Contractors who keep parks, campuses and pedestrian streets clean can't find enough drivers for night and early shifts. They want a driverless street sweeper that works among people, picks up dust as well as bottles, and is sold from a municipal-equipment catalogue with spares that any dealer stocks.

It sweeps wider than its own wheels, up to kerbs and around posts, so whatever touches a post must give way. People must be able to stop it from either side and from behind, and a stop must cut every drive. It works in rain at 0 to 40 °C and is hosed down daily. Sites have 51.2 V, 60 A chargers and a tray or floor pit for the sweepings. It must empty itself there.

We are a sheet-metal and welding shop that builds small works vehicles. All tooling together may cost €120,000, and we have four fitters.

| Target | Limit |
|---|---|
| Volume | 200 a year |
| Works cost | €24,000 |
| Swept width | at least 1.25 m |
| Transit size, wheels straight (L × W × H) | 2.6 × 1.25 × 1.45 m |
| Transit ground clearance, laden | at least 70 mm |
| Empty mass | at most 700 kg |
| Litter load | 100 kg |
| Largest litter | bottle, 65 × 230 mm |
| Speed | at least 4.5 km/h |
| Gradient, fully laden | 15 % |
| Turning round | between walls 5.5 m apart |
| Sweeping between stops for charge or water | 2 h |
| Height of tray to empty into | 450 mm |
| Exhaust air | dust class M filtration |
| Openings in guards | ISO 13857 |

# The design

**What the ramp and the walls decide**

I start with the worst weight: 610 kg empty (an estimate), 100 kg of litter and 65 kg of water, so 775 kg. On 15 % with 2 % rolling resistance that needs about 1,280 N. On a stock 135/70 R12 tyre of 247 mm radius, one driven axle would need 158 N m at each wheel. The 1.5 kW transaxle I can buy gives 110 N m continuously. Two driven axles need only 79 N m a wheel, so I fit one transaxle to each. At 55 rpm the wheels run at 5.1 km/h.

Turning settles the steering. With a 1,100 mm wheelbase, 30° of lock and front steering only, the brushes sweep a circle 6.9 m across, which fails. Steering both axles puts the turn centre at mid wheelbase and brings it to about 4.7 m. It also lets both axles be the same module, the rear one turned round.

Turning the wheels at standstill is the rack's hardest job. A wheel carries 1.9 kN on average and stands 80 mm outside its kingpin, so scrub takes about 0.7 × 1,900 N × 93 mm = 124 N m. At full lock the inner steering arm has only about 50 mm of lever, so both wheels together ask some 3.5 kN of a rack rated at 4 kN; its 6 kN peak covers the heavier axle.

Each corner has two wishbones, 230 mm from pivot to ball. The tie rod and half shaft have the same length and lie parallel, so a bump neither steers the wheel nor plunges the shaft. Ten degrees gives 40 mm of travel each way. The 80 N/mm spring works through a 136 mm lever, which makes 28 N/mm at the wheel, so litter and water settle the machine by about 15 mm.

**Moving dust and bottles with one air stream**

A cylindrical broom with a conveyor would lift bottles for less power, but class M exhaust needs a fan and filters anyway. I choose suction, fed by two disc brushes.

A 400 mm impeller at 3,500 rpm has a tip speed of 73 m/s. I estimate 2.9 kPa and 0.43 m³/s from it, still to be tested. In a 136 mm bore that is 30 m/s. A 100 mm duct with a 96 mm bore would spend about 2.1 kPa on velocity alone. One of 180 mm would drop to about 18 m/s, slow for wet grit. The motor's 6 N m at that speed is 2.2 kW.

The mouth has a gate 160 mm wide between its front skirts. Over it a 45° ramp rises to 130 mm clear, so a bottle can rear up into the duct. The mouth trails on two parallel 170 mm links: it stays level, swings back and up at a knock, and lifts 100 mm for transit. Even at 20 kg it needs 33 N m of the 90 N m available.

The battery lies across the chassis between the axles, under the top rails, and slides out sideways. Above the top rails, tank, filtered-air plenum and fan are stacked ahead of the hopper. The hopper's inlet and both filter outlets open through one flat front wall. It seals on a 12 mm sponge squeezed to 8 mm, so the hopper tips away without a hose to undo.

**Emptying low**

Lifting the hopper over a wheeled bin would need a mast and a second lift. The brief asks for a 450 mm tray, so I tip about a fixed axis at the tail. At 60° the floor slopes 42°, and an apron delivers at 555 mm. The 5 kN rod has its shortest lever, 168 mm, at the start: 840 N m. Litter heaped on the floor takes about 100 × 9.81 × 0.33 = 320 N m, which leaves 520 N m for the hopper itself. The rod's 300 mm stroke could carry the hopper past 70°, so the controller ends the tip at 60°, after 242 mm by the rod's feedback.

**Brushes that meet posts**

Each arm swings on a 20 mm post and reaches 416 mm. The swing rod stands on a die spring preloaded by 15 mm × 43 N/mm = 645 N. Through a 59 mm lever that is 38 N m, so the arm yields from about 92 N at the brush. After 10°, or 73 mm, it meets a stop post just before the guard ring would reach the tyre. The rod has then seen 1.1 kN of its 1.5 kN.

The spring absorbs only about 8.5 J, while the laden machine carries 62 J at 0.4 m/s. A switch therefore brakes the machine after 2° of yield, and it creeps at 0.4 m/s within 1 m of anything it sees. The remaining 58 mm asks for 1.4 m/s², before any reaction time.

The lift rod gives at least 80 N m. An arm of about 17.5 kg at 0.31 m needs 53 N m. A 14 mm slot in the rod's eye lets the brush ride up 55 mm without loading the rod. The brush motor's 11 N m leaves 43 N of drag at the bristle tips.

**Steel we can cut, skins we can afford to tool**

The chassis is laser-cut plate and sawn tube, welded in a jig; the pivot holes for arms, mouth and hopper are drilled in line afterwards, so weld distortion doesn't misalign them. The top rails are 40 × 50 × 3 mm S355. With 200 kg of body and water on four bolts, a 3 g bump puts 1.47 kN at the middle of the 800 mm between bulkheads. That is 294 N m, or 68 MPa at the section weakened by the bolt's bush hole. S355 yields at 355 MPa; fatigue at the bush's welds is to be worked out. The hopper is 2 mm stainless, since it is always wet and scoured.

The large skins decide the tooling bill. Injection tools for panels over a metre long would swallow the €120,000, and laid-up laminate takes fitters' hours we don't have. I vacuum-form them from 3 mm ASA on single-sided moulds. ASA moves: the roof's outer screws are 698 mm apart and shift 1.3 mm each over 40 K, so 14 mm holes float on 10 mm collars. Only the small housings and the arm and head covers are injection-moulded, with walls leaning 3.5° where the tool shuts on itself. The tank is rotationally moulded.

Transaxles, racks, hubs, wheels, brushes, push rods, sensors and sealed power units are bought. At 200 a year, developing our own would break the cost target.

**Leads, assembly and service**

Leads to the brushes, the hopper and its door run free between two P-clips, one on each side of the hinge. At the hopper door they lie along the axis, where they only twist. Each brake hose arches from the top rail to its caliper, with an estimated 32 mm to spare at full lock and droop.

Axles go into the coated frame first, then pumps and inverters, the arms and mouth built up on the bench, neck and nose. The body frame, battery, tank, plenum and fan follow, then hopper, skins, wheels and brushes. Both side panels are doors to the electrical boxes. Filters draw out through the hopper door, and a brush comes off with four M8 screws.

**Check against the brief**

- Works cost and tooling: not costed, so not shown; quotes must be summed against €24,000 and €120,000. Formed skins and bought drives serve both.
- Volume of 200: the processes suit it. Four fitters leave about one fitter-week a machine; the hours are to be worked out.
- Spares: not shown. The tyre is a stock size; whether dealers stock the brushes, filters and drives is to be asked.
- Swept width: met, 1.42 m with new, unloaded bristles and still about 1.3 m when they have worn 60 mm shorter.
- Transit size: met, about 2.31 × 1.11 × 1.29 m with brushes folded and raised.
- Clearance: not shown. It is 100 mm as drawn and about 85 mm after the springs settle under load, but the tyres are drawn unloaded; their squash is to be worked out. Spring preload is to be set on the first machine.
- Mass: met at an estimated 610 kg.
- Litter load: met for tipping. Only about 80 L lies below the filters, so leaves fill it long before 100 kg.
- Bottle: missed. The passage is sized for one that comes lengthwise, and its pickup is to be tested. Cans lying between the gate and the brushes may be pushed along by the front skirts. A bottle lying across is stopped by the throat's steel cheeks, 44 mm above the road. So guides ahead of the castors must lead cans to the gate and turn such a bottle lengthwise; both are to be tested. Their shape and mounting are to be worked out, clear of the castors as they swivel and of the brushes as they fold in.
- Speed, gradient and turning: met, at 5.1 km/h, 79 of 110 N m a wheel, and 4.7 m.
- Two hours: met. Three nozzles use 0.45 L/min, so 65 L lasts 2.4 h; 11.8 kWh at about 3.4 kW lasts about 3.5 h.
- Charger: met, with a 51.2 V battery and a 60 A socket.
- Tray: missed with the tip set at 60°. It also needs a tray long enough to reach under the open tail, which is to be asked of the sites. The apron's edge is at 555 mm. Tipped to 70°, the tail would hang to about 425 mm, 25 mm below the tray's rim. So the controller ends the tip at 60°, where the tail hangs to 477 mm. Litter that sticks there weighs on the rear axle alone: 981 N on 56 N/mm settles the axle by 17.5 mm and the tail, 1.5 m behind the front axle, by 24 mm, to 453 mm. The hopper's own weight moves back too and the tyres squash, which takes more than the last 3 mm. The tip must end about 1° sooner for each 5 mm, so the angle is to be set on the first machine with a full load; whether wet litter still slides out at 42° or less is to be tested. It can't fill a wheeled bin.
- Exhaust: not shown, though class M cartridges are fitted. They pass 0.43 m³/s through 4.6 m², a high 93 mm/s, so clogging and leakage, 0.1 % at most for class M, are to be tested; a failure asks for more filter area.
- Openings in guards: met at the fan, with 6 mm slots 20 mm from the wheel at its outlet and 17 mm from it at its eye, where 10 mm is asked. Behind the ports that the tipped hopper uncovers, the end switches bar the fan, but the wheel still runs down; for how long is to be tested. The plenum's lid is therefore cut as a fixed grille under the fan's eye. Air passes its 172 cm² of slots at 25 m/s; the pressure loss is to be measured.
- Stops: met, with buttons at both rear corners, two on the tail and one on each flank. Each opens the main contactor and the push rods' relay, which cuts every drive. Without the one on the left flank, anyone at the front left would have to walk to the rear corner.
- Working among people: not shown. How surely the sensors detect a person, and the stopping distance from 5.1 km/h, must be worked out and tested.
- Yielding brushes: missed. The arm gives way to a push from ahead, but not to one from behind or end-on, so the controller folds the arms before the machine reverses. Where a post ahead blocks the fold, the machine first creeps back along its own track, once it sees that clear. Steering toward a post also pushes end-on, so the arm needs a sprung slide along its length, with a switch that brakes the machine. Its force and travel are to be worked out; the guard ring must still clear the tyre at full yield, and the lift rod must carry the added weight. At 0.4 m/s the 58 mm last 0.15 s, so the brakes' reaction time is to be worked out, and stopping within the arm's travel is to be tested.
- Rain, hosing and heat: to be tested. The push rods' drivers are short-time only and would shut down if run steadily at their current limit. The longest run, the hopper door's, takes 6 s; their heating over it is to be worked out.

The model doesn't have three of these changes yet: it still lacks the guides ahead of the castors, the arms' sprung slides with their switches, and the earlier end of the tip.

I accept two more limits. At sweeping width the arm cover meets the nose at about 11° of lift, so the arm must fold in before it rises fully. With worn brushes the mouth floats up only about 38 mm of its 55 mm.

design.py (build123d, millimetres) builds the pieces and their assembly, and ends with product, the parts list, where each made piece names the folder of its shop programs. Part 1 of 6:

FILE: design.py
"""Driverless suction street sweeper. x: to its left, y: rearward, z: up; origin on the ground under the front axle."""
from collections import defaultdict
from functools import cache, partial
from math import acos, asin, atan, atan2, cos, degrees, dist, hypot, radians, sin, sqrt, tan

from build123d import *


def polar(r, angle):
    return r * cos(radians(angle)), r * sin(radians(angle))


def swung(point, centre, angle):
    """A point (u, v) turned about a centre."""
    u, v = polar(dist(point, centre), degrees(atan2(point[1] - centre[1], point[0] - centre[0])) + angle)
    return centre[0] + u, centre[1] + v


def ring_of(r, count, first=0):
    return [polar(r, first + 360 * k / count) for k in range(count)]


def grid(us, vs):
    return [(u, v) for u in us for v in vs]


def both(v):
    return v, -v


X, Y, Z = Vector(1, 0, 0), Vector(0, 1, 0), Vector(0, 0, 1)
SIDES = (1, -1)  # left, right
CUT, KEEP = Mode.SUBTRACT, Mode.INTERSECT
FAR = 2000
PITCH = {3: 0.5, 4: 0.7, 5: 0.8, 6: 1, 8: 1.25, 10: 1.5, 12: 1.75, 16: 2}
CLEAR = {3: 3.4, 4: 4.5, 5: 5.5, 6: 6.6, 8: 9, 10: 11, 12: 13}
STEEL, S355, C45, STAINLESS, ALU, ALU_BAR = "mild steel S235", "structural steel S355", "steel C45", "stainless steel 304", "aluminium 5052-H32", "aluminium 6061-T6"
BLACK, GLOSS, GRAPHITE, SILVER, SLATE, ZINC_PLATE = "black paint", "black plastic", "#34383e paint", "#c3c7cc paint", "#66808f paint", "zinc steel"

# Pivots: 20 mm pins in flanged polymer bushes, 12 mm shoulder screws in lugs
PIN, SLEEVE, BUSH, BUSH_LIP, BUSH_DEEP = 20, 32, 23, 1.5, 20
LUG_RISE, LUG_T, TAPPED_LUG_T, EYE_PIN, PIVOT_PLATE_T = 25, 4, 10, 12, 20
KEY, KEYWAY, KEYWAY_W = 6, 12.8, 6.06  # DIN 6885 on a 20 mm shaft; the hubs' keyways are 6 D10, and slide on to the h9 key
NARROW, WIDE, CLEVIS_PIN = 16, 25, 30  # room for an eye on one lug, or between two; the shoulder that spans the two

SKIN, BAND, SEAM, MOULDED, COVE, BOND = 3, 2, 2, 2.8, 0.8, 0.2
SHUT_OFF = tan(radians(3.5))  # the lean of walls and edges at which a mould's halves shut on each other
BODY_HALF, TAPER_Y, TAIL_Y, TAIL_HALF, BODY_END = 477, 850, 1200, 410, 1304
CHINE_Z, WAIST_Z, BROW_Z = 605, 1075, 1110
CHINE_FRONT, WAIST_FRONT, BROW_FRONT = -246, -198, -174
FRONT_R, CORNER_R, CREASE_R, LEAN = 2300, 92, 20, 0.238
RISE_Y, RISE = 380, 0.2  # the lower crease climbs toward the tail
TUB_Z, TUB_HALF, TUB_FRONT = 460, 278, -135
TUB_SLOPE, CHIN_SLOPE = (CHINE_Z - TUB_Z) / (BODY_HALF - TUB_HALF), (CHINE_Z - TUB_Z) / (TUB_FRONT - CHINE_FRONT)
NECK_HALF, NECK_FRONT, NECK_REAR, NECK_Z, NECK_DRAFT = 276, -203, 1095, 432, 0.05
RISER_Y, BULGE_R = -144, 88
BAND_Z0, BAND_Z1, STRIP_Z, STRIP_HALF = 778, 1060, 1038, 436
SIDE_WINDOW = [(SEAM, BAND_Z0), (320, BAND_Z0, 12), (505, BAND_Z1, 8), (SEAM, BAND_Z1)]
DASH_Y, DASH_PITCH, DASH = 42, 112, 96
DASH_LEADS, STRIP_LEAD = [(DASH_Y + 80 + DASH_PITCH * k, STRIP_Z - 4) for k in range(4)], (0, STRIP_Z)
DISPLAY_HALF, DISPLAY_Z0, DISPLAY_Z1, BEZEL = 150, 835, 990, 6
VENT_Y, VENT_Z, VENT_PITCH, VENT_ROW, VENT_SHIFT, VENT = 218, 1184, 81, 25, 8, (58, 13)
HANDLE = (630, 770, 846, 876)
SIDE_SENSOR_X, SIDE_SENSOR_YS = 455, (220, 595)
TAPER = (BODY_HALF - TAIL_HALF) / (TAIL_Y - TAPER_Y)
PANEL_IN = 335  # how far the side panels wrap under the tail
ROOF_FRONT, ROOF_SPLIT, SHOULDER_R, ROOF_GAP = -66, 712, 60, 8
ROOF_SEAM = [(0, BROW_Z), (76, 1180, 120), (220, 1226, 300), (430, 1236, 900), (ROOF_SPLIT, 1212, 220), (960, 1094, 220), (1300, 1079)]
ROOF_LINE = [(-130, 1147), (175, 1264, 500), (470, 1280, 1500), (740, 1260, 900), (1040, 1196, 600), (1300, 1113)]
TAIL_Z0, TAIL_Z1, TAIL_GAP = 716, 1143, 8
STOP_AT, LAMP_AT = (300, 1050), (270, 900)  # on the tail cap
TAIL_SCREWS = both(240)  # they float; a pair in the middle clamps the cap
KERB_STOP, CORNER_STOP = (-45, 735), (1196, 616)  # stop buttons on fixed parts: on both flanks of the front shell, and at both rear corners
# Sensor bar and roof housings
BEAM_Y, BEAM_Z, BEAM, BEAM_HALF = -115, 1145, (60, 40), 476
BAR_FRONT, BAR_Z, HOUSING_HALF, HOUSING_TOP, HOUSING_SKIRT = -166, 1146, 122, 1224, 20
POD_X, POD_Z0, POD_SEAM, POD_Z1, POD_IN, POD_VENT = 500, 1128, 1160, 1193, 452, 8
DOME_Y, DOME_R = -34, 68
GATE_LAND, POD_GATE, TURRET_GATE = (6, 1.5), (POD_IN - 0.4, 39), (78, 70)  # small flats on which edge gates are cut off, clear of the rims that seat
BOW_YS, BOW_HALF, ROOF_SCREWS = (16, 640), 362, (-349, -160, 160, 349)
ROOF_HOLE, ROOF_COLLAR, ROOF_WASHER_T, ROOF_PLUG = 14, 10, 1.5, (115, 102)  # the roof can grow by 2 each way at every screw
FLOAT_ROOM = 0.8  # under the collared washers of tail cap and neck brackets; the thickest sheet still slides
HOOD_YS, HOOD_HALF, ROOF_HALF = (925, 1130), 449, 465
HOOD_PADS = (-180, 0, 180)  # elastic pads on each stay let the tail hood grow
BEAM_BOLT_Y, HOUSING_SCREW_X, POD_SCREW_X, LIDAR_SCREW_X, LIDAR_FOOT, BAR_SCREWS = -98, 92, 466, 68, 4, (177, 397)
BEAM_WAY_IN, BEAM_WAY_OUT = (260, 8), (73, 13)  # cable ways

# Chassis
WHEELBASE, TRACK_HALF, WHEEL_R, TYRE_HALF, RIM_R = 1100, 488, 247, 68, 152
MID_Y = WHEELBASE / 2
RAIL_X, RAIL_Z, RAIL, RAIL_Y0, RAIL_Y1 = 210, 435, (40, 50), -362, 1215
RAIL_TOP, RAIL_LOW, RAIL_OUT = RAIL_Z + RAIL[1] / 2, RAIL_Z - RAIL[1] / 2, RAIL_X + RAIL[0] / 2
KEEL_X, KEEL_TOP, KEEL, FLOOR_T = 125, 145, (40, 30), 4
CRADLE_T, SHIM = 8, 1.5
FLOOR_Z, CRADLE_Z = KEEL_TOP + FLOOR_T, KEEL_TOP + CRADLE_T
BAY_Y0, BAY_Y1, BULKHEAD_T = -36, 144, 6  # between an axle's bulkheads
DECK_T, DECK_FRONT, DECK_SCREWS, DECK_WAY = 6, -340, grid(both(140), [-150]), (162, -96)
HOOK_YS, HOOK_ROD, HOOK_REACH, HOOK_RISE, HOOK_R = (172, 370, 600, 720, 925), 5, 68, 48, 10
HARNESS_HANGER, HANGER_AT = (24, 106, 62, 50), (334, 70)  # seat, drop, width and lip
TRANSAXLE_FEET, RACK_FEET = grid(both(70), (-12, 40)), grid(both(40), [105])
INVERTER_FEET = grid(both(132), (205, 315))
BATTERY, BATTERY_FEET, TRAY_HALF = (395, 165, 240), grid((-340, -60, 60, 340), both(130)), 183
COVER_X, COVER_Z0, COVER_Z1, COVER_SCREWS, LOCK_AT = 424, 156, 420, grid((315, 390), [178]), (100, 356)
PUMP_Y, PUMP_X, PUMP_FEET = 288, 55, grid([0], both(56))
NOSE_TOP, NOSE_EDGE, NOSE_Z0, NOSE_END, NOSE_T = 468, 422, 335, -128, 2
NOSE_CROWN, NOSE_FOLD, NOSE_SIDE_FOLD, NOTCH = [(96, -420), (228, -376)], 53, 45, 117
PLATE_HALF, PLATE_Z0, PLATE_T, PLATE_SCREWS, STAY_X = 102, 230, 6, grid(both(70), [402]), 58.5
SKIRT_SCREW, SKIRT_SCREW_Z = 133, 372  # along the nose's slanted face
BUMPER_Z, SONAR_X, INLET_X = 420, 160, 70
# Suspension and steering: wishbones, tie rod and half shaft are equally long
KING_X, ARM, BALL_Z, BUMP = 408, 230, 100, 10
PIVOT_X, WISHBONE_T, WISHBONE_SHAFT = KING_X - ARM, 15, BAY_Y1 - BAY_Y0 - 2 * SHIM
WEB_X, KNUCKLE_T, STUD, STUD_SEAT, STUD_TAPER = 438, 10, 20, 13.5, 0.1  # ball studs seat in a 1:10 taper, DIN 71831
HUB_X, DISC_X, WHEEL_FACE, WHEEL_PAD = WEB_X + KNUCKLE_T, 476, 518, 18
HUB_BOLTS, CALIPER_BOLTS, WHEEL_STUDS = grid(both(38), both(26)), grid([-88], both(24)), ring_of(50, 4, 45)  # 4 x M12 on PCD 100
TIE_X, TIE_Y, TIE_Z, RACK_TRAVEL = 360, 105, -BALL_Z + 2 * STUD + KNUCKLE_T, 43  # at full lock the inner wheel turns 30 degrees and the outer 22
STUD_SEATS = [((KING_X, 0, BALL_Z), -1), ((KING_X, 0, -BALL_Z), 1), ((TIE_X, TIE_Y, TIE_Z), -1)]  # each ball, and the way of its stud along z
DAMPER_Y, DAMPER_TOP, DAMPER_FOOT, SPRING_SEAT = -76, (RAIL_OUT + LUG_RISE, RAIL_Z), (310, WHEEL_R - BALL_Z + WISHBONE_T / 2 + LUG_RISE), 42
DAMPER_SPAN = dist(DAMPER_TOP, DAMPER_FOOT)

# Brush arms
LIFT_AXIS, LIFT, HANGER_X, LIFT_PIN = (-195, 233), (-11, 20), 98, 120  # a new brush works at -4; by -11 it has worn 60 shorter
OUTER_HANGER_T = 6
LIFT_SLOT, MOUTH_SLOT = 14, 22  # slots in the rods' eyes: brush and mouth ride up by 55 without loading their rods
LINK_TOP, LINK_T = LIFT_AXIS[1] - SLEEVE / 2, 12
LINK_Z = LINK_TOP - LINK_T
LIFT_X, LIFT_TOP, LIFT_FOOT = 112, (-255, RAIL_TOP - LUG_RISE), (-275, LINK_TOP + LUG_RISE)
SWING_AXIS, SPLAY, SWING, REACH = (110, -345), 25, (-10, 40), 416  # it sweeps at 0; below 0 is its room to yield, as far as the tyre allows
ARM_HUB_Z, ARM_HUB, CHEEK_T = 248.5, 50, 5
SWING_Z, SWING_LUG, SWING_ANCHOR = 266, (44, SLEEVE / 2 + CHEEK_T + LUG_RISE), (170, -101)
# The swing actuator stands on a preloaded spring: at a knock its stem slides back through a spherical bearing
SWING_ROD_Z, STEM, STEM_BALL, STEM_WASHER = SWING_Z + NARROW / 2, 80, 16, 3
STEM_ROOT = STEM - STEM_BALL / 2
ANCHOR_HALF, ANCHOR_T, ANCHOR_SEAT, LINK_END, KNOCK_SWITCH = 26, 10, 25, -131, (SWING_ANCHOR[1] - STEM_ROOT + 4, SWING_ROD_Z + 12)
SWITCH_REACH = 11  # from a proximity switch's setting nut to its face
STOP_POST, STOP_POST_H, STOP_POST_ALONG = 25, 29, 46
HEAD_Z, HEAD_TILT, HEAD_R, HEAD_T, HEAD_COVER_R, HEAD_TOP = 268, 8, 154, 6, 140, 26
HEAD_TAIL = (-166, 40)  # the cover runs out on to the arm
GUARD, GUARD_WALL, GUARD_ARC, NOZZLE_ANGLE, NOZZLE_PORT = 20, 2, 226, -37, 18
TAB_T, TAB_LEAN, TAB_LEG, TAB_FOOT, NOZZLE_DIP = 3, 20, 44, 17, 58  # the jet meets the road just ahead of the bristles
GEARMOTOR_BOLTS, HEAD_SCREWS, BRUSH_BOLTS = ring_of(42, 4, 45), ring_of(98, 4, 45), ring_of(40, 4, 45)
ARM_SCREWS, ARM_SEAT, ARM_RIM, CAP_TOP = grid((80, 104), [0]), 271, 207, 82
ARM_ROOT, ARM_HEEL, ARM_THROAT, ARM_TIP, ARM_CROWN = (68, 226), 265, -138, -112, 330  # the cover's edge; throat and tip are measured from the brush's axis
FLANGE_H, DISC_H, DISC_R, BRISTLE_R = -72, -85, 135, 256
DUCT, MOUTH_TOP, MOUTH_T, MOUTH_LIFT = 140, 80, 3, (-15, 100)  # below 0 its castors follow a hollow in the road
MOUTH_FRONT, MOUTH_LIP, SPIGOT_Y, SPIGOT, RISER_Z, MOUTH_JET = -274, 20, -170, 45, 410, (98, -150)
MOUTH = [(-280, MOUTH_FRONT), (280, MOUTH_FRONT), (100, -86), (-100, -86)]
SKIRT_Z, SKIRT_T, SIDE_SKIRT, REAR_SKIRT = 56, 4, 254, 196
FRONT_SKIRT_Z, GATE = 94, 160  # cans and bottles go in between the two front skirts
THROAT_TOP, THROAT_KNEE, THROAT_RAMP, THROAT_HALF = 133, -272, 45, DUCT / 2 - 2  # a 65 x 230 bottle rears up under it into the duct
THROAT_FRONT = THROAT_KNEE - (THROAT_TOP - MOUTH_TOP) / tan(radians(THROAT_RAMP))
CASTOR_AT, CASTOR_R, CASTOR_TRAIL, CASTOR_TOP, CASTOR_T = (162, -366), 50, 26, 128, 6
CASTOR_HALF, CASTOR_BOLTS, CASTOR_PLATE, CASTOR_RAMP = 42, grid(both(32), both(28)), 3, 30
# It trails on two parallel links, so it stays level, and swings back and up when it meets something
TRAIL, TRAIL_DROP, TRAIL_LEVER, TRAIL_X, TRAIL_T, TRAIL_SHAFT = 170, 90, 68, 15, 15, 2 * (STAY_X - SHIM)
TRAIL_SLOPE = degrees(asin(TRAIL_DROP / TRAIL))
TRAIL_FRONTS = grid([-425], (246, 346))
TRAIL_REARS = [(y + polar(TRAIL, TRAIL_SLOPE)[0], z - TRAIL_DROP) for y, z in TRAIL_FRONTS]
TRAIL_RANGE = [round(TRAIL_SLOPE - degrees(asin((TRAIL_DROP - h) / TRAIL)), 1) for h in MOUTH_LIFT]
MOUTH_ROD_TOP, MOUTH_ROD_FOOT = (-322, RAIL_TOP - LUG_RISE), tuple(p + v for p, v in zip(TRAIL_FRONTS[0], polar(TRAIL_LEVER, -TRAIL_SLOPE)))

# Body frame, tank, fan and hopper
TUBE, GASKET, GASKET_GAP = 30, 12, 8  # soft EPDM sponge, squeezed by a third
FRAME_YS, SILL_BOLTS, BEARER_YS, NECK_BRACKETS = (27, 535), (-1, 563), (150, 420), (-31, 640, 900)
STRINGER_X, STRINGER_Z, STRINGER_Y0, STRINGER_Y1 = 347, 800, -90, 1100
SHELF_Z, SHELF_T, SHELF_HALF, SHELF_FRONT, SHELF_SCREW_X = STRINGER_Z + TUBE / 2, 3, 329, -175, 318
SHELF_TOP = SHELF_Z + SHELF_T
BED = 3  # elastic bond or buffer between a skin and its steel
BRACKET, TAIL_BRACKET, FRONT_BRACKET, BRACKET_T = BODY_HALF - SKIN - STRINGER_X, 85, 60, 4
BRACKET_YS, BRACKET_Z, FRONT_BRACKET_X, BRACKET_LEG = (-45, 585), 1030, 220, 32
# Each side panel is a service door: a ladder frame on two hinge pins, and a cam lock in its handle
PANEL_RAIL, PANEL_RAIL_YS, PANEL_RAIL_ZS, STILE_YS, PANEL_OPEN, HINGE_T = (25, 15), (8, 730), (798, 990), (165, 520), 70, 10
PANEL_AXIS = (BODY_HALF - SKIN - BED - PANEL_RAIL[0] / 2, 52)
PANEL_STOP = swung((PANEL_AXIS[0] - PANEL_RAIL[0] / 2 - 5, PANEL_AXIS[1] - 36), PANEL_AXIS, -PANEL_OPEN)  # the head of an M6 screw
DOOR_SWITCH_Z = PANEL_RAIL_ZS[1] - SWITCH_REACH - 2.5
CAM_AT, CAM_GRIP, CAM_T, CAM_HALF, CAM_REACH = (672, (HANDLE[2] + HANDLE[3]) / 2), 29, 3, 9, 40
TANK_Y0, TANK_Y1, TANK_Z0, TANK_Z1, TANK_WALL, STRAP_X = 50, 512, RAIL_TOP + 2 * TUBE, 776, 5, 120
TANK_HALF, TANK_R, TANK_BEADS, TANK_OUTLET, TANK_FILLER = 322, 70, (-185, 0, 185), (-55, 290), (70, 470)
TANK_OVERFLOW, TANK_PAD = (-232, 290), 8  # 8 of room all round, for the moulding's scatter and swelling
PORT_Z, PORT_Y, FILTER_X, HOSE_R = 960, 574, 200, 290
PLENUM_HALF, PLENUM_Y0, PLENUM_TOP = 298, 200, 1070
FAN_BAY_YS, FAN_BAY_T, FAN_BAY_GAP, FAN_LEAD, FAN_DRAIN = (56, 582), 2, 10, (-320, 85), (426, 105)
DRAIN_STUB, EYE_COLLAR = (20, 2, 30), 20  # water leaves the bay by a flush drain at each side; a collar keeps it out of the fan's eye
PLENUM_DRAIN, DRAIN_BOSS, DRAIN_BOSS_H, DRAIN_ELBOW = (235, 260), 26, 12, (10, 32)  # the elbow's drop and reach
SHELF_SLOT, LID_LAND = 3, 3  # the shelf is set fore and aft until the port gasket has its squeeze
FAN_FLOOR = PLENUM_TOP + 3 + FAN_BAY_T
# 0.43 m3/s at 2.9 kPa, of which the filters take 0.4: 30 m/s in the duct, 17 m/s in the mouth's gate, 25 m/s in the eye's grille, 19 m/s in the guards
FAN_Y, FAN_R, FAN_EYE, FAN_Z, BLADES, BLADE_H, BLADE_T, SCROLL_H, GUARD_W = 295, 200, 180, FAN_FLOOR + EYE_COLLAR - 5, 10, 60, 3, 100, 194
GUARD_T, GUARD_SLOT, GUARD_ROWS = 2, (6, 29), (4, 36, 68)  # ISO 13857 asks for 10 behind a 6 mm slot; the outlet's nearest is 20 from the wheel, and the eye's grille 17
SCROLL, SCROLL_ARC = ((FAN_R + 14, 4), (FAN_R + 34, 4), (FAN_R + 54, 290)), 105  # radius, and the straight after it
SCROLL_TOP, FAN_DISC_Z = FAN_FLOOR + SCROLL_H, FAN_Z + 2 + BLADE_H
SCROLL_SPACER, SCROLL_BOLTS, FAN_BOLTS = (14, 3.5), [(225, -60), (-124, -208), (-258, 60), (-150, 250), (250, 256)], ring_of(70, 4, 45)
HOPPER_HALF, HOPPER_Y0, HOPPER_Y1, HOPPER_TOP, HOPPER_T = 318, PORT_Y + GASKET_GAP, 1237, 1048, 2
HOPPER_KNEE, HOPPER_CHAMFER, HOPPER_FOLD, FLOOR_SLOPE = 660, 120, 64, 18
TIP_AXIS, TIP, TIP_BASE, TIP_LEVER, HOPPER_PIN_X = (1180, 735), 70, (790, KEEL_TOP + LUG_RISE), 255, RAIL_X + PIVOT_PLATE_T / 2
TIP_SET = 60  # the controller ends the tip here; further on, the open tail would hang into the tray
DOOR_AXIS, DOOR_OPEN, DOOR_Y, DOOR_T, DOOR_HINGE_X = (1240, 1112), 60, HOPPER_Y1 + HOPPER_T + GASKET_GAP, 4, 240
DOOR_BEAM, DOOR_BEAM_ZS = (BODY_END - SKIN - DOOR_Y - DOOR_T, 30), (825, 1012)
DOOR_ROD_X, DOOR_ROD_Z, DOOR_ANCHOR_Y, DOOR_TOP = 345, 1012, 975, HOPPER_TOP + 14
FILTER_PORT, FILTER_D, FILTER_LENGTH, FILTER_STUB, FILTER_SEAL, BAFFLE_X = 116, 156, 585, 16, 20, 98
FILTER_LUG = (116, HOPPER_TOP - LUG_RISE)
FILTER_EAR = dist(FILTER_LUG, (FILTER_X, PORT_Z))
SHAKER_Y, SHAKER_PAD_T, SHAKER_FOOT, SHAKER_FEET = HOPPER_Y0 + FILTER_LENGTH - 8, 6, 6.5, grid(both(24), both(30))
POST_HALF, APRON_Z, APRON_HALF, APRON_SLOPE, APRON_LENGTH = 19, 662, 326, 50, 140
APRON_T = 3
APRON_SIDE = APRON_HALF + 2 * APRON_T
# Electrical boxes, on the plenum's sides behind the service doors
BOX_Y, BOX_Z, BOX_HALF, BOX_H, BOX_T, BOX_POST, BOX_GASKET, LID_GAP = 392, 944, (107, 157), 132, 2, 12, 3, 2
BOX_SCREWS, LID_SCREWS = grid(both(88), [-122]), grid(*(both(half - BOX_POST / 2) for half in BOX_HALF))
ENTRY_COLUMNS, ENTRY_ROWS, ENTRY = range(81, -82, -18), (72, 90, 108), (-90, 90, 61, 119)
BOARD, BOARD_POSTS, BOARD_RISE = (180, 110), grid(both(84), both(49)) + [(3, 49), (22, -49)], 10
UNITS = {"Fuse block": (-1, (0, -76), 88, 30), "Distributor": (-1, (0, -18), 88, 30), "Contactor": (-1, (0, 48), 88, 62), "Fuse": (-1, (0, 98), 48, 32),
         "Precharge": (-1, (-46, 133), 36, 40), "Rod relay": (-1, (46, 133), 36, 40), "Safety controller": (1, (0, 100), 88, 50)}  # side, place in the box, half span of its feet, height
# Sealed units on the plenum's front; their fins reach through it into the filtered air from the hopper's ports
COOLED = {"Converter": (-186, 885), "Fan inverter": (-186, 1003), "Computer": (186, PORT_Z)}
COOLED_CASE, COOLED_SCREWS, FIN_HALF, FIN = (80, 52, 55), grid(both(91), both(40)), (74, 44), 40
PUSH_RODS = ("left lift", "left swing", "right lift", "right swing", "mouth", "door")
PLUGS = {**{name: (25 * k - 62.5, 46) for k, name in enumerate(PUSH_RODS)}, "supply": (-58, -28), "stop": (-76, 6), "computer": (-28, -28), "bus": (0, -42),
         "lights": (36, -42), "pump": (60, -42), "lamps": (48, -14)}  # on the board
POWER_PLUGS, PLUG_PEG = {"supply": 0, "stop": 90, "lights": 0, "pump": 0, "lamps": 0}, (-1.5, 3.4)  # JST VH, shrouded: how each is turned, and its polarising peg from pin 1
DISPLAY_SCREWS = grid(both(120), (860, 900))
# Leads to the brushes, the hopper and its door run free between two P-clips, one on each side of the hinge
CLIP, SMALL_CLIP, CLIP_W, CLIP_WALL, CLIP_FOOT, CLIP_REACH = 12, 10, 12, 2, 1.5, 20
CLIP_TAB, CLIP_TAB_HALF, CLIP_TAB_T, CLIP_LEAD = 30, 10, 6, 25
CLIP_OFF = CLIP_TAB + CLIP_REACH  # from a tab's root to the leads
LIFT_CLIP, LIFT_CLIP_RISE, ARM_CLIP = (-220, 370), 30, (32, 286)
ARM_LOOP = (68, 386)  # its rising leg, and its height over the road where it turns down to the arm
TIP_CLIP_ZS, TIP_BUNDLE = (620, 790), {1: grid([0], both(2.5)), -1: [(0, 3), (3.5, -1), (-3.5, -1), (0, -4)]}  # each side's leads in their clips
DOOR_CLIP_X, DOOR_TWIST_X, HOPPER_CLIP_Y = 150, 95, 1235
# Each braided brake hose is clipped to the top rail, and arches free over the upper wishbone to the steel elbow at its caliper
BRAKE_HOSE, BRAKE_CLIP, BRAKE_CLIP_TURN, BRAKE_LOOP = 5, (45, 412), 60, [(340, 0, 440), (365, -60, 435)]


pieces, makers = {}, {}


def piece(**facts):
    def enter(make):
        name = make.__name__[5:].replace("_", " ").capitalize()
        pieces[name] = facts if "bought" in facts else {"folder": make.__name__[5:], **facts}
        makers[name] = cache(make)
        return makers[name]
    return enter


def made(material=STEEL, finish=BLACK, **more):
    return piece(material=material, finish=finish, **more)


def bought(unit, grams, finish="black plastic", **more):
    return piece(bought=unit, grams=grams, finish=finish, **more)


def threads(plane, d, centres, depth, male=False, pitch=None):
    return [{"male": male, "d": d, "pitch": pitch or PITCH[d], "from": tuple(plane.from_local_coords((*c, 0))), "to": tuple(plane.from_local_coords((*c, depth)))} for c in centres]


def barrel(d, length):
    """The fine thread of a unit that a nut holds in a wall."""
    return threads(Plane.XY, d, [(0, 0)], -length, True, pitch=1)


# ---------------------------------------------------------------- features

def level(z):
    """Sketch plane with axes x, y; it extrudes upward."""
    return Plane.XY.offset(z)


def flank(x):
    """Sketch plane with axes y, z; it extrudes toward +x."""
    return Plane.YZ.offset(x)


def station(y):
    """Sketch plane with axes x, z; it extrudes forward."""
    return Plane.XZ.offset(-y)


def rect(u0, u1, v0, v1, r=0):
    return [(u0, v0, r), (u1, v0, r), (u1, v1, r), (u0, v1, r)]


def mirrored(half):
    """The whole outline from its half on the +u side."""
    return [*half, *[(-p[0], *p[1:]) for p in half[::-1] if p[0]]]


def outline(corners):
    """A face through corners (u, v) or (u, v, radius)."""
    points, runs = [Vector(*c[:2]) for c in corners], []
    for k, (corner, p) in enumerate(zip(corners, points)):
        r = corner[2] if len(corner) > 2 else 0
        a, b = (points[k - 1] - p).normalized(), (points[(k + 1) % len(points)] - p).normalized()
        half = radians(a.get_angle(b)) / 2
        runs.append((p + a * (r / tan(half)), p + (a + b).normalized() * (r / sin(half) - r), p + b * (r / tan(half))) if r else (p,))
    edges = []
    for run, after in zip(runs, runs[1:] + runs[:1]):
        if len(run) == 3:
            edges.append(Edge.make_three_point_arc(*run))
        if (run[-1] - after[0]).length > 1e-5:
            edges.append(Edge.make_line(run[-1], after[0]))
    return Face(Wire(edges))


def pad(plane, corners, depth, mode=Mode.ADD):
    """Sketch an outline and extrude it."""
    extrude(plane * outline(corners), abs(depth), plane.z_dir * (depth / abs(depth)), mode=mode)


def bosses(plane, d, centres, depth, mode=Mode.ADD):
    """Sketch circles and extrude them."""
    with BuildSketch(plane) as sketch:
        with Locations(*centres):
            Circle(d / 2)
    extrude(sketch.sketch, abs(depth), plane.z_dir * (depth / abs(depth)), mode=mode)


def holes(plane, d, centres, depth=None):
    """Holes to a depth from the plane, or through all."""
    bosses(plane if depth else plane.offset(-FAR), d, centres, depth or 2 * FAR, CUT)


def window(plane, corners, mode=CUT):
    """Cut an outline through all."""
    pad(plane.offset(-FAR), corners, 2 * FAR, mode)


def turned(profile, plane=Plane.XY, mode=Mode.ADD):
    """Revolve a profile of (radius, height) about the plane's normal."""
    revolve(plane.location * (Plane.XZ * outline(profile)), Axis(plane.origin, plane.z_dir), mode=mode)


def blend(sections, ruled=True, mode=Mode.ADD):
    """Loft through (plane, corners) pairs."""
    loft([plane * outline(corners) for plane, corners in sections], ruled=ruled, mode=mode)


def flange(a, b, up, t, legs, r=None):
    """Sheet flanges in a row from the edge a-b of a sheet's underside (the sheet lies to its left, t thick along up).
    A leg is (angle, flat length[, draw-in at a, draw-in at b]); a positive angle folds up."""
    a, b, up, r = Vector(a), Vector(b), Vector(up), r or t
    along = (b - a).normalized()
    for angle, length, *draw in legs:
        axis = Axis(a + up * (t + r), -along) if angle > 0 else Axis(a - up * r, along)
        revolve(Face(Wire.make_polygon([a, b, b + up * t, a + up * t])), axis, abs(angle))
        spin = Axis((0, 0, 0), axis.direction)
        a, b = (axis.position + (p - axis.position).rotate(spin, abs(angle)) for p in (a, b))
        up = up.rotate(spin, abs(angle))
        in_a, in_b = draw or (0, 0)
        c, d = (p + along.cross(up) * length for p in (b - along * in_b, a + along * in_a))
        extrude(Face(Wire.make_polygon([a, b, c, d])), t, up)
        a, b = d, c


def pan(corners, z, t, legs, gap=1.5):
    """A level sheet (corners counter-clockwise) with a list of flange legs for each edge, or None."""
    points, rim, folds = [Vector(*c, z) for c in corners], [], []
    for k, fold in enumerate(legs):
        a, b = points[k], points[(k + 1) % len(points)]
        step = (b - a).normalized() * gap * bool(fold)
        a, b = a + step * bool(legs[k - 1]), b - step * bool(legs[(k + 1) % len(legs)])
        rim += [a, b]
        folds += [(a, b, Z, t, fold)] * bool(fold)
    pad(level(z), [(p.X, p.Y) for p, q in zip(rim, rim[1:] + rim[:1]) if p != q], t)
    for fold in folds:
        flange(*fold)


def box_tube(plane, w, h, wall, length):
    pad(plane, rect(-w / 2, w / 2, -h / 2, h / 2, wall + 1), length)
    pad(plane, rect(wall - w / 2, w / 2 - wall, wall - h / 2, h / 2 - wall, 1), length, CUT)


def stepped(*steps, bore=0, edge=0, lead=0):
    """The half section of a shaft from (diameter, from, to) steps, with its ends chamfered by edge and its bore by lead."""
    side = [p for d, a, b in steps for p in ((d / 2, a), (d / 2, b))]
    (r0, z0), (r1, z1) = side[0], side[-1]
    if edge:
        side = [(r0 - edge, z0), (r0, z0 + edge), *side[1:-1], (r1, z1 - edge), (r1 - edge, z1)]
    mouths = [(bore / 2, z1 - lead), (bore / 2, z0 + lead)] * bool(lead)
    return [(bore / 2 + lead, z0), *side, (bore / 2 + lead, z1), *mouths]


def well(centre, r, floor, mouth, mode=CUT):
    """A drafted screw well or boss, of radius r at its floor."""
    turned([(0, floor), (r, floor), (r + 0.035 * abs(mouth - floor), mouth), (0, mouth)], Plane((*centre, 0)), mode)


def ball(r, centre=(0, 0, 0), mode=Mode.ADD):
    add(Pos(centre) * Solid.make_sphere(r), mode=mode)


def curve(corners, u):
    """The height at u of a line through (u, height[, radius]) corners."""
    slopes = [(b[1] - a[1]) / (b[0] - a[0]) for a, b in zip(corners, corners[1:])]
    height = corners[0][1] + slopes[0] * (u - corners[0][0])
    for (at_u, _, r), s0, s1 in zip(corners[1:-1], slopes, slopes[1:]):
        reach, past = r * abs(sin(atan(s1)) - sin(atan(s0))) / 2, u - at_u
        height += (s1 - s0) * (max(past, 0) if abs(past) >= reach else (past + reach) ** 2 / (4 * reach))
    return height


def at(origin, z=Z, x=None):
    """A place, by where the piece's origin, z axis and x axis go."""
    return Plane(Vector(origin), x_dir=x, z_dir=z).location


def other_hand(shape, about=Plane.YZ):
    with BuildPart() as part:
        add(shape)
        mirror(about=about, mode=Mode.REPLACE)
    return part.part


# ---------------------------------------------------------------- standard parts

SOCKET_HEAD = {3: (5.5, 2.5), 5: (8.5, 4), 6: (10, 5), 8: (13, 6), 10: (16, 8)}  # ISO 4762: head, key
BUTTON_HEAD = {5: (9.5, 2.75, 3), 6: (10.5, 3.3, 4), 8: (14, 4.4, 5)}  # ISO 7380: head, height, key
LOCK_NUT = {6: (10, 5.2, 7), 12: (18, 10.8, 14.4), 16: (24, 14.8, 19.6)}  # ISO 7040: flats, hexagon, height
SHOULDER = {12: (10, 16, 18, 9, 6), 20: (16, 22, 30, 14, 10)}  # ISO 7379: thread, its length, head, height, key
RIVET_NUT = {5: (7, 10), 6: (9, 12)}  # hole, length as set
PANEL_NUT = {12: 17, 16: 22, 20: 24, 22: 27, 36: 41}  # flats
NUT_HOLE = {d: hole for d, (hole, _) in RIVET_NUT.items()}
SEALED_NUT = {5: 16, 6: 19}  # closed-end rivet nuts: length as set
HEAVY_WASHER_T = 3


def hexagon(flats):
    return ring_of(flats / sqrt(3), 6)


@cache
def socket_screw(d, length):
    head, key = SOCKET_HEAD[d]
    with BuildPart() as part:
        turned(stepped((d, -length, 0), (head, 0, d), edge=0.1 * d))
        pad(level(d), hexagon(key), -0.55 * d, CUT)
    return part.part


@cache
def button_screw(d, length):
    head, height, key = BUTTON_HEAD[d]
    with BuildPart() as part:
        turned([(0, -length), (d / 2, -length), (d / 2, 0), (head / 2, 0), (head / 2, 0.3 * height), (0.68 * key, height), (0, height)])
        pad(level(height), hexagon(key), -0.6 * height, CUT)
    return part.part


@cache
def shoulder_screw(d, length):
    thread, tail, head, height, key = SHOULDER[d]
    with BuildPart() as part:
        turned(stepped((thread, -tail, 0), (d - 0.04, 0, length), (head, length, length + height), edge=0.8))
        pad(level(length + height), hexagon(key), -0.6 * height, CUT)
    return part.part


@cache
def lock_nut(d):
    flats, body, height = LOCK_NUT[d]
    with BuildPart() as part:
        pad(Plane.XY, hexagon(flats), body)
        bosses(Plane.XY, 0.9 * flats, [(0, 0)], height)
        holes(Plane.XY, d, [(0, 0)])
    return part.part


@cache
def rivet_nut(d):
    hole, length = RIVET_NUT[d]
    with BuildPart() as part:
        turned(stepped((hole, -length, 0), bore=d))
    return part.part


@cache
def sealed_nut(d):
    with BuildPart() as part:
        turned(stepped((NUT_HOLE[d], -SEALED_NUT[d], 0)))
        holes(Plane.XY, d, [(0, 0)], 1 - SEALED_NUT[d])
    return part.part


@cache
def panel_nut(d):
    with BuildPart() as part:
        pad(Plane.XY, hexagon(PANEL_NUT[d]), 4)
        holes(Plane.XY, d, [(0, 0)])
    return part.part


@bought("heavy washer DIN 7349 10.5 x 25 x 4", 13, ZINC_PLATE)
def make_post_washer():
    with BuildPart() as part:
        turned(stepped((25, 0, 4), bore=10.5))
    return part.part


@bought("washer 12.2 x 25 x 3, hardened", 9, ZINC_PLATE)
def make_spring_seat():
    with BuildPart() as part:
        turned(stepped((25, 0, STEM_WASHER), bore=EYE_PIN + 0.2))
    return part.part


@bought("shaft end washer 8.4 x 30 x 2.5", 13, ZINC_PLATE)
def make_end_washer():
    with BuildPart() as part:
        turned(stepped((30, 0, 2.5), bore=8.4))
    return part.part


@bought("heavy washer 6.4 x 20 x 3", 7, "stainless steel")
def make_heavy_washer():
    with BuildPart() as part:
        turned(stepped((20, 0, HEAVY_WASHER_T), bore=6.4))
    return part.part


@bought("washer ISO 7093 6.4 x 18 x 1.6", 3, "stainless steel")
def make_cover_washer():
    with BuildPart() as part:
        turned(stepped((18, 0, 1.6), bore=6.4))
    return part.part


@piece(bought="INSERT M5x8")
def make_insert():
    with BuildPart() as part:
        turned(stepped((6, -8, 0), bore=5))
    return part.part


@piece(bought="CLINCH M5")
def make_clinch_nut():
    with BuildPart() as part:
        turned(stepped((6.4, -0.9, 0), (8.7, 0, 2), bore=5))
    return part.part


@bought("flanged polymer plain bush 20 x 23 x 21.5", 4, "grey plastic", material="acetal (POM)")
def make_bush():
    with BuildPart() as part:
        turned(stepped((BUSH + 0.08, -BUSH_DEEP, 0), (30, 0, BUSH_LIP), bore=PIN + 0.04, edge=0.4))
    return part.part


# ---------------------------------------------------------------- pivots and push rods

def sleeve(length):
    """Reamed H7 in line after welding, for a bush at each end."""
    with BuildPart() as part:
        turned(stepped((SLEEVE, -length / 2, length / 2), bore=BUSH, edge=0.5, lead=0.5))
    return part.part


def pivot_shaft(length):
    """Screwed between two welded plates, with a shim pack at each end."""
    with BuildPart() as part:
        turned(stepped((PIN - 0.04, -length / 2, length / 2), edge=1))
        for s in SIDES:
            holes(level(s * length / 2), 10, [(0, 0)], -s * 26)
    return part.part


@bought("slotted shim pack 32 x 32 for M10, 0.5 to 2.5 thick as the gap asks", 9, "stainless steel", material=STAINLESS)
def make_shim():
    with BuildPart() as part:
        pad(Plane.XY, rect(-16, 16, -16, 16, 4), SHIM)
        window(Plane.XY, rect(-30, 5.2, -5.2, 5.2, 5.1))
    return part.part


@bought("shim rings DIN 988 20 x 28, stacked to leave 0.5 of end play", 7, "stainless steel", material=STAINLESS)
def make_shim_ring():
    with BuildPart() as part:
        turned(stepped((28, 0, 2 * SHIM), bore=PIN + 0.1))
    return part.part


def lug(tapped):
    with BuildPart() as part:
        pad(Plane.XY, [(LUG_RISE, -15), (LUG_RISE, 15), (-15, 15, 14), (-15, -15, 14)], -TAPPED_LUG_T if tapped else -LUG_T)
        holes(Plane.XY, 10 if tapped else EYE_PIN + 0.3, [(0, 0)])
    return part.part


@made(S355)
def make_lug():
    return lug(False)


@made(S355)
def make_tapped_lug():
    return lug(True)


def eye(z, width, slot=0):
    """An eye for a pin at z; a slot lets the pin ride so far toward the origin."""
    for d, mode in ((24, Mode.ADD), (EYE_PIN + 0.1, CUT)):
        with BuildSketch(flank(0.3 - width / 2)) as sketch:
            with Locations((0, z - slot / 2)):
                SlotOverall(d + slot, d, rotation=90) if slot else Circle(d / 2)
        extrude(sketch.sketch, width - 0.6, X, mode=mode)


def gear_case(neck, length, tube, motor):
    """From neck along z: gear case, screw tube, and the motor beside it."""
    pad(level(neck), rect(-tube / 2 - 2, motor[0] + tube / 2 + 2, -tube / 2 - 2, motor[1] + tube / 2 + 2, tube / 2), tube)
    bosses(level(neck), tube, [(0, 0)], length - neck)
    bosses(level(neck), tube + 2, [motor], 3 * tube)


def actuator_case(length, width=NARROW, tube=30, motor=(0, 34), neck=20):
    """With an eye at its origin."""
    with BuildPart() as part:
        bosses(Plane.XY, width - 2, [(0, 0)], neck)
        gear_case(neck, length, tube, motor)
        holes(level(length), width - 1.8, [(0, 0)], neck + 6 - length)
        eye(0, width)
    return part.part


def actuator_rod(span, length, width=NARROW, slot=0):
    with BuildPart() as part:
        bosses(level(span), width - 2, [(0, 0)], -length)
        eye(span, width, slot)
    return part.part


# ---------------------------------------------------------------- body skin

def plan(half, front, r, w=0):
    """The body's outline from above, w inside its skin."""
    sweep = 0.15
    apex = front - FRONT_R * (hypot(1, sweep) - 1) + w * hypot(1, sweep)
    corner = half - 9 - w
    return mirrored([(0, apex, min(FRONT_R - w, (corner - r) / sweep)), (corner, apex + sweep * corner, r - w), (half - w, 0, 100),
                     (half - w, TAPER_Y, 1200 - w), (half - w - TAPER * (BODY_END - TAPER_Y), BODY_END)])


def keel(w):
    """Keeps what lies above the underside that rises toward the tail."""
    side = w * hypot(1, RISE, TUB_SLOPE)
    vee = lambda z: mirrored([(TUB_HALF - 30 - (side - w) / TUB_SLOPE, z + w - 30 * TUB_SLOPE), (600, z + side + TUB_SLOPE * (600 - TUB_HALF)), (600, z + FAR)])
    blend([(station(y), vee(TUB_Z + RISE * (y - RISE_Y))) for y in (-400, 1400)], mode=KEEP)


@cache
def walls(w):
    """The body's walls as one solid, w inside the skin."""
    rows = [(CHINE_Z - 49, CHINE_FRONT - 5), (WAIST_Z, WAIST_FRONT), (BROW_Z + 7, BROW_FRONT + 5 + w / 4), (1300, BROW_FRONT + 25)]
    with BuildPart() as part:
        blend([(level(z - w / 5), plan(BODY_HALF - LEAN * max(z - WAIST_Z, 0), front, CORNER_R, w)) for z, front in rows])
        fillet(part.edges().filter_by_position(Axis.Z, WAIST_Z - 1, WAIST_Z + 1), CREASE_R - w)
        keel(w)
        fillet([e for e in part.edges(Select.NEW) if abs(e.center().X) > PANEL_IN and e.center().Z > CHINE_Z - 45 and 0 < e.center().Y < BODY_END - 1], CREASE_R - w)
    return part.part


def skin(body, trims, outer=0, inner=SKIN):
    """The wall of a body, within outlines (plane, corners)."""
    add(body(outer))
    for plane, corners in trims:
        window(plane, corners, KEEP)
    add(body(inner), mode=CUT)


def display_window():
    return rect(-DISPLAY_HALF - 1, DISPLAY_HALF + 1, DISPLAY_Z0 - 1, DISPLAY_Z1 + 1, 5)


def kerb_stop(side):
    """The seat of the stop button on a flank of the front shell."""
    point, normal = min(walls(0).find_intersection_points(Axis((0, *KERB_STOP), X)), key=lambda hit: -side * hit[0].X)
    return Plane(point, z_dir=normal)


@made("ASA", SILVER)
def make_front_shell():
    with BuildPart() as part:
        skin(walls, [(Plane.YZ, rect(-400, -SEAM, CHINE_Z, BROW_Z))])
        holes(Plane.XZ, 7, [STRIP_LEAD])
        for s in SIDES:
            holes(kerb_stop(s).offset(1), 22.5, [(0, 0)], -6)
        window(Plane.XZ, display_window())
    return part.part


def strip_slot():
    return rect(-STRIP_HALF, STRIP_HALF, STRIP_Z - 5, STRIP_Z + 5, 4.5)


@made("PC", "#0b0c0e plastic")
def make_front_band():
    with BuildPart() as part:
        skin(walls, [(Plane.YZ, rect(-400, -SEAM, BAND_Z0, BAND_Z1))], -BAND - BOND, -BOND)
        window(Plane.XZ, display_window())
        window(Plane.XZ, strip_slot())
    return part.part


def side_trim():
    (y0, z0), (y1, z1, _) = ROOF_SEAM[:2]
    return [(2 * y0 - y1, 500), (ROOF_SEAM[-1][0], 500), *ROOF_SEAM[:0:-1], (2 * y0 - y1, 2 * z0 - z1)]


def under_chine(y, side=1):
    """The seat of a side sensor, on the slope under the lower crease."""
    rise = RISE * (y > RISE_Y)
    return Plane((side * SIDE_SENSOR_X, y, TUB_Z + rise * (y - RISE_Y) + TUB_SLOPE * (SIDE_SENSOR_X - TUB_HALF)), z_dir=(side * TUB_SLOPE, rise, -1))


def side_openings():
    vents = [(VENT_Y + VENT_PITCH * i + VENT_SHIFT * k, VENT_Z - VENT_ROW * k) for k in range(3) for i in range(5)]
    return [rect(y - VENT[0] / 2, y + VENT[0] / 2, z - VENT[1] / 2, z + VENT[1] / 2, 6) for y, z in vents] + [rect(*HANDLE, 14)]


@made("ASA", SILVER)
def make_left_panel():
    with BuildPart() as part:
        skin(walls, [(Plane.XY, rect(PANEL_IN, 600, SEAM, TAIL_Y)), (Plane.XZ, rect(0, 600, CHINE_Z, 1400)), (Plane.YZ, side_trim())])
        extrude([flank(300) * outline(c) for c in side_openings()], 300, X, mode=CUT)
        holes(Plane.YZ, 7, DASH_LEADS)
        holes(under_chine(SIDE_SENSOR_YS[1]).offset(1), 20.2, [(0, 0)], -6)
    return part.part


@made("ASA", SILVER)
def make_right_panel():
    return other_hand(make_left_panel())


def eave(y):
    """Half width and height of the roof's edge."""
    z = curve([(-200, BROW_Z), (*ROOF_SEAM[0], 60), *ROOF_SEAM[1:]], y)
    return curve([(-200, BODY_HALF - 14), (0, BODY_HALF, 100), (TAPER_Y, BODY_HALF, 1200), (TAIL_Y, TAIL_HALF)], y) - LEAN * (z - WAIST_Z), z + ROOF_GAP

@cache
def roof_body(w):
    sections = []
    for y in range(-110, 1270, 55):
        (x, z), top = eave(y), curve(ROOF_LINE, y)
        rise, flare = curve(ROOF_LINE, y + 1) - top, sum(eave(y + 1)) - x - z
        top, reach = top - w * hypot(1, rise), x + z - w * hypot(1, 1, flare)
        sections.append((station(y), mirrored([(reach - BAND_Z1 + w, BAND_Z1 - w), (reach - top, top, SHOULDER_R - w)])))
    with BuildPart() as part:
        blend(sections, ruled=False)
    return part.part


def roof_trim():
    return mirrored([(round(eave(y)[0]) + 4 * (y < 0), y, 200 * (-100 < y < ROOF_SPLIT)) for y in (-110, -5, 76, 220, 430, ROOF_SPLIT + 30)])


def on_roof(y, w=0):
    """The plane that touches the roof's skin, w inside it, at y."""
    point, normal = max(roof_body(w).find_intersection_points(Axis((0, y, 0), Z)), key=lambda hit: hit[0].Z)
    return Plane(point, x_dir=X, z_dir=(0, normal.Y, normal.Z))


@made("ASA", SLATE)
def make_roof():
    with BuildPart() as part:
        skin(roof_body, [(Plane.YZ, rect(ROOF_FRONT, ROOF_SPLIT - SEAM, BROW_Z + 12, 1400)), (Plane.XY, rect(-ROOF_HALF, ROOF_HALF, -400, 1400)), (Plane.XY, roof_trim())])
        for y in BOW_YS:
            holes(on_roof(y).offset(2), ROOF_HOLE, grid(ROOF_SCREWS, [0]), -8)
        holes(on_roof(ROOF_PLUG[1]).offset(2), ROOF_HOLE, grid(both(ROOF_PLUG[0]), [0]), -8)
    return part.part


def collared_washer(room):
    with BuildPart() as part:  # the screw tightens on its collar
        turned(stepped((ROOF_COLLAR, -SKIN - room, 0), (24, 0, ROOF_WASHER_T), bore=6.4))
    return part.part


@bought("collared sealing washer 6.4 x 24, EPDM-faced", 5, "blackened steel", material=STAINLESS)
def make_roof_washer():
    return collared_washer(BOND)


@bought("collared washer 6.4 x 24, collar 10 x 3.8", 5, "blackened steel", material=STAINLESS)
def make_collar_washer():
    return collared_washer(FLOAT_ROOM)


@bought("sealing blanking plug for a 14 mm hole", 1, "black rubber", material="rubber EPDM")
def make_roof_plug():
    with BuildPart() as part:
        turned(stepped((ROOF_HOLE + 1.5, -SKIN - 2.5, -SKIN - 2 * BOND), (ROOF_HOLE, -SKIN - 2 * BOND, 0), (19, 0, 2.5), edge=1))
    return part.part


@made("ASA", SLATE)
def make_tail_hood():
    with BuildPart() as part:
        skin(roof_body, [(Plane.YZ, rect(ROOF_SPLIT + SEAM, TAIL_Y, WAIST_Z + 24, 1400)), (Plane.XY, rect(-HOOD_HALF, HOOD_HALF, 0, 1400))])
        holes(on_roof(HOOD_YS[0]).offset(2), CLEAR[5], grid(both(LIDAR_SCREW_X), [0]), -8)
        holes(on_roof(HOOD_YS[0]).offset(2), 12, [(84, -36)], -8)
    return part.part


@cache
def tail_body(w):
    with BuildPart() as part:
        sections = []
        for y in (TAIL_Y - 30, BODY_END - w):
            draw = (y - TAIL_Y) * 0.19 + w
            half = TAIL_HALF - draw
            sections.append((station(y), mirrored([(half, TAIL_Z0 + draw, 50 - w), (half, TAIL_Z1 - draw, 60 - w)])))
        blend(sections)
        fillet(part.faces().sort_by(Axis.Y)[-1].edges(), 28 - w)
    return part.part


@made("ASA", SILVER)
def make_tail_cap():
    with BuildPart() as part:
        skin(tail_body, [(Plane.XY, rect(-600, 600, TAIL_Y + TAIL_GAP, 1400))])
        holes(Plane.XZ, 22.5, [(s * x, z) for s in SIDES for x, z in (STOP_AT, LAMP_AT)])
        holes(Plane.XZ, ROOF_HOLE, grid(TAIL_SCREWS, DOOR_BEAM_ZS))
        holes(Plane.XZ, 8, grid([0], DOOR_BEAM_ZS))
    return part.part


def hollows(solid):
    """The edges at which a solid's faces meet in a hollow corner."""
    def hollow(edge):
        point = edge @ 0.5
        normals = [face.normal_at(point) for face in solid.faces() if edge in face.edges()]
        return normals[0].dot(normals[-1]) < 0.99 and solid.is_inside(point + (normals[0] - normals[-1]).normalized() * 0.2)
    return solid.edges().filter_by(hollow)


@cache
def neck_body(w):
    ends = [(z, NECK_DRAFT * (z - TUB_Z) - w) for z in (NECK_Z - 25, CHINE_Z + 20)]
    with BuildPart() as collar:
        blend([(level(z), rect(-NECK_HALF - g, NECK_HALF + g, NECK_FRONT - g, NECK_REAR + g, 45 + g)) for z, g in ends])
        turned([(0, ends[0][0]), *[(BULGE_R + g, z) for z, g in ends], (0, ends[1][0])], Plane((0, RISER_Y, 0)))
    with BuildPart() as part:
        blend([(level(TUB_Z + h), plan(TUB_HALF + (h - w * hypot(1, TUB_SLOPE)) / TUB_SLOPE, TUB_FRONT - (h - w * hypot(1, CHIN_SLOPE)) / CHIN_SLOPE, 50 + 0.29 * h - 1.1 * w))
               for h in (-12, 170)])
        keel(w)
        add(collar.part)
        fillet(hollows(part.solid()), 6 + w)
    return part.part


def neck_arch():
    """The neck's lower edge steps over the nose cover and the chassis rails."""
    return mirrored([(281, NECK_Z - 10), (230, 474)])


@made("ASA", SILVER)
def make_neck():
    with BuildPart() as part:
        skin(neck_body, [(Plane.YZ, rect(-400, NECK_REAR + 15, NECK_Z, CHINE_Z - SEAM))])
        window(Plane.XZ, neck_arch())
        for s in SIDES:
            holes(under_chine(SIDE_SENSOR_YS[0], s).offset(1), 20.2, [(0, 0)], -6)
    return part.part


@bought("push-on edge trim with an EPDM sponge lip, cut to length", 45, "black rubber", material="foam")
def make_neck_seal():
    """Between the neck's front edge and the nose cover."""
    reach, edge = neck_arch()[1]
    out = NECK_DRAFT * (edge - TUB_Z)
    with BuildPart() as part:
        for g, z, mode in ((out + 2.5, NOSE_TOP, Mode.ADD), (out + 0.4, edge, CUT), (out - SKIN, NOSE_TOP, CUT)):
            pad(level(z), rect(-NECK_HALF - g, NECK_HALF + g, NECK_FRONT - g, 0, 45 + g), edge + 5 - z, mode)
            bosses(level(z), 2 * (BULGE_R + g), [(0, RISER_Y)], edge + 5 - z, mode)
        window(Plane.XY, rect(2 - reach, reach - 2, -400, RISER_Y), KEEP)
    return part.part


def dashes(grow=0):
    return [rect(y - grow, y + DASH + grow, STRIP_Z - 8 - grow, STRIP_Z + grow, 2) for y in range(DASH_Y, DASH_Y + 4 * DASH_PITCH, DASH_PITCH)]


@made("acrylic", "#26221f plastic")
def make_side_window():
    with BuildPart() as part:
        pad(Plane.YZ, SIDE_WINDOW, BAND)
        for dash in dashes(0.5):
            window(Plane.YZ, dash)
    return part.part


@bought("LED marker strip 24 V 1 W, adhesive", 8, "white plastic")
def make_side_light():
    with BuildPart() as part:
        pad(Plane.YZ, rect(0, DASH, -8, 0, 2), BAND)
    return part.part


@bought("LED light strip 24 V 10 W, adhesive", 60, "white plastic")
def make_light_strip():
    with BuildPart() as part:
        skin(walls, [(Plane.YZ, rect(-400, 0, STRIP_Z - 4.5, STRIP_Z + 4.5)), (Plane.XY, rect(4 - STRIP_HALF, STRIP_HALF - 4, -400, 0))], -BAND - BOND, -BOND)
    return part.part


@bought("ultrasonic kerb sensor 12 V, sealed M20 x 1 barrel", 35, "dark grey plastic", threads=barrel(20, 12))
def make_side_sensor():
    with BuildPart() as part:
        turned([(0, -12), (10, -12), (10, 0), (15, 0), (14, 22, 5), (0, 22)])
        holes(level(22), 15, [(0, 0)], -1)
    return part.part


LOCK = "snap-in flush pull handle 140 x 30 with quarter-turn cam lock for a square key, with detent"


@bought(LOCK, 60, "dark grey plastic", material="PA6")
def make_handle():
    y0, y1, z0, z1 = HANDLE
    with BuildPart() as part:
        pad(Plane.YZ, rect(y0 - 3, y1 + 3, z0 - 3, z1 + 3, 8), 1.5)
        pad(Plane.YZ, rect(y0 + 0.3, y1 - 0.3, z0 + 0.3, z1 - 0.3, 14), -18)
        behind = -SKIN - BOND - 0.1
        pad(station(y1 - 16), [(behind, z0 - 0.8), (behind, z1 + 0.8), (-12, z1 - 0.5), (-12, z0 + 0.5)], y1 - y0 - 32)  # barbs
        pad(flank(-16), rect(y0 + 2, y1 - 2, z0 + 2, z1 - 2, 12), 20, CUT)
        bosses(flank(-18), 2 * CAM_HALF, [CAM_AT], 18.1 - CAM_GRIP)
        for z in both(12):  # the cam's stops
            pad(flank(-18), rect(CAM_AT[0] + CAM_HALF, CAM_AT[0] + CAM_HALF + 8, CAM_AT[1] + z - 2, CAM_AT[1] + z + 2), 18 - CAM_GRIP - CAM_T)
        holes(Plane.YZ, 10.1, [CAM_AT])
    return part.part


@bought(LOCK, 35, "blackened steel")
def make_lock_cam():
    y, z = CAM_AT
    with BuildPart() as part:
        pad(flank(-CAM_GRIP), rect(y - CAM_REACH, y + CAM_HALF, z - CAM_HALF, z + CAM_HALF, 5), -CAM_T)
        ramp = [(-CAM_T, CAM_HALF), (-1.5, CAM_HALF), (0, CAM_HALF - 5)]  # draws the door in on its buffers
        window(Plane.XZ, [(x - CAM_GRIP, z + s * h) for s in SIDES for x, h in ramp[::s]], KEEP)
        turned(stepped((10, -CAM_GRIP, -15.9), (17, -15.9, -11)), Plane((0, y, z), z_dir=X))
        pad(flank(-11), rect(y - 3.5, y + 3.5, z - 3.5, z + 3.5), 7)
    return part.part


# ---------------------------------------------------------------- sensor bar

@cache
def plinth_body(w):
    with BuildPart() as part:
        blend([(level(BROW_Z + h), plan(BODY_HALF - LEAN * (BROW_Z - WAIST_Z), BROW_FRONT, CORNER_R, 0.75 * h + 1.25 * w + 0.5)) for h in (-25, 45)])
    return part.part


@made("ASA", BLACK)
def make_bar_plinth():
    with BuildPart() as part:
        skin(plinth_body, [(Plane.YZ, rect(-400, ROOF_FRONT - SEAM, BROW_Z + BOND, BEAM_Z - BOND)), (Plane.XY, rect(4 - POD_IN, POD_IN - 4, -400, 0))])
    return part.part


@made("aluminium 6063-T6", "aluminium")
def make_sensor_beam():
    with BuildPart() as part:
        box_tube(flank(-BEAM_HALF), *BEAM, 4, 2 * BEAM_HALF)
        holes(Plane.XY, CLEAR[6], grid(both(STRINGER_X), [BEAM_BOLT_Y - BEAM_Y]), -30)
        holes(Plane.XY, 13, grid(both(STRINGER_X), [BEAM_BOLT_Y - BEAM_Y]), 30)
        holes(Plane.XY, CLEAR[5], grid(both(HOUSING_SCREW_X), [0]), 30)
        holes(Plane.XY, 11, grid(both(HOUSING_SCREW_X), [0]), -30)
        holes(Plane.XY, NUT_HOLE[5], grid(both(POD_SCREW_X), [0]), -30)
        holes(Plane.XY, NUT_HOLE[5], beam_nuts(), 30)
        holes(Plane.XY, 20, [BEAM_WAY_IN], -30)
        holes(Plane.XY, 20, [BEAM_WAY_OUT], 30)
    return part.part


def beam_nuts():
    return grid(both(LIDAR_SCREW_X), [-10]) + [(s * x, 0) for s in SIDES for x in BAR_SCREWS]


@bought("open grommet for a 20 mm hole in a 4 mm wall", 3, "black rubber", material="rubber EPDM")
def make_beam_grommet():
    with BuildPart() as part:
        turned(stepped((22, -6, -4), (20, -4, 0), (22, 0, 2), bore=14))
    return part.part


@cache
def bar_body(w):
    top = BEAM_Z + BEAM[1] + SKIN - w
    with BuildPart() as part:
        pad(flank(HOUSING_HALF - 20), [(BAR_FRONT - 2 + w, BAR_Z - 20), (ROOF_FRONT - 1 - w, BAR_Z - 20), (ROOF_FRONT - 6 - w, top, 12 - w), (BAR_FRONT + 3 + w, top, 22 - w)], POD_IN - HOUSING_HALF + 40)
    return part.part


@made("ASA", BLACK)
def make_bar_cover():
    with BuildPart() as part:
        skin(bar_body, [(Plane.XZ, rect(HOUSING_HALF + 1, POD_IN - 1, BAR_Z, 1300))])
        holes(Plane.XY, CLEAR[5], grid(BAR_SCREWS, [BEAM_Y]))
    return part.part


def beam_notch(mouth, floor):
    return mirrored([(BEAM[0] / 2 + 1.2, mouth), (BEAM[0] / 2 + 0.4, floor)])


def gate_land(plane, u, rim, way=1):
    width, height = GATE_LAND
    pad(plane, rect(u - width / 2, u + width / 2, rim, rim + way * height), MOULDED / 2)


def pod_body(end, w=0):
    """Half a pod, from its seam to its top or bottom."""
    way, tip = 1 if end > POD_SEAM else -1, POD_X + 46
    lean = SHUT_OFF * abs(end - POD_SEAM)  # of the inboard wall; below the beam it stands steeper, clear of the screw's well
    rows = [(POD_SEAM, w, w), (end - way * 19, w + lean - SHUT_OFF * 19, w + 0.5), (end - way * w, w + (lean if way > 0 else 1), 0.6 * w + 9)]
    with BuildPart() as part:
        blend([(level(z), [(POD_IN + root, g - 52), (tip - g, g - 52, 38 - g), (tip - g, 52 - g, 38 - g), (POD_IN + root, 52 - g)]) for z, root, g in rows])
        if way < 0:
            well((POD_SCREW_X, 0), 5.2 + w, BEAM_Z - MOULDED + w, end - 1)
    return part.part
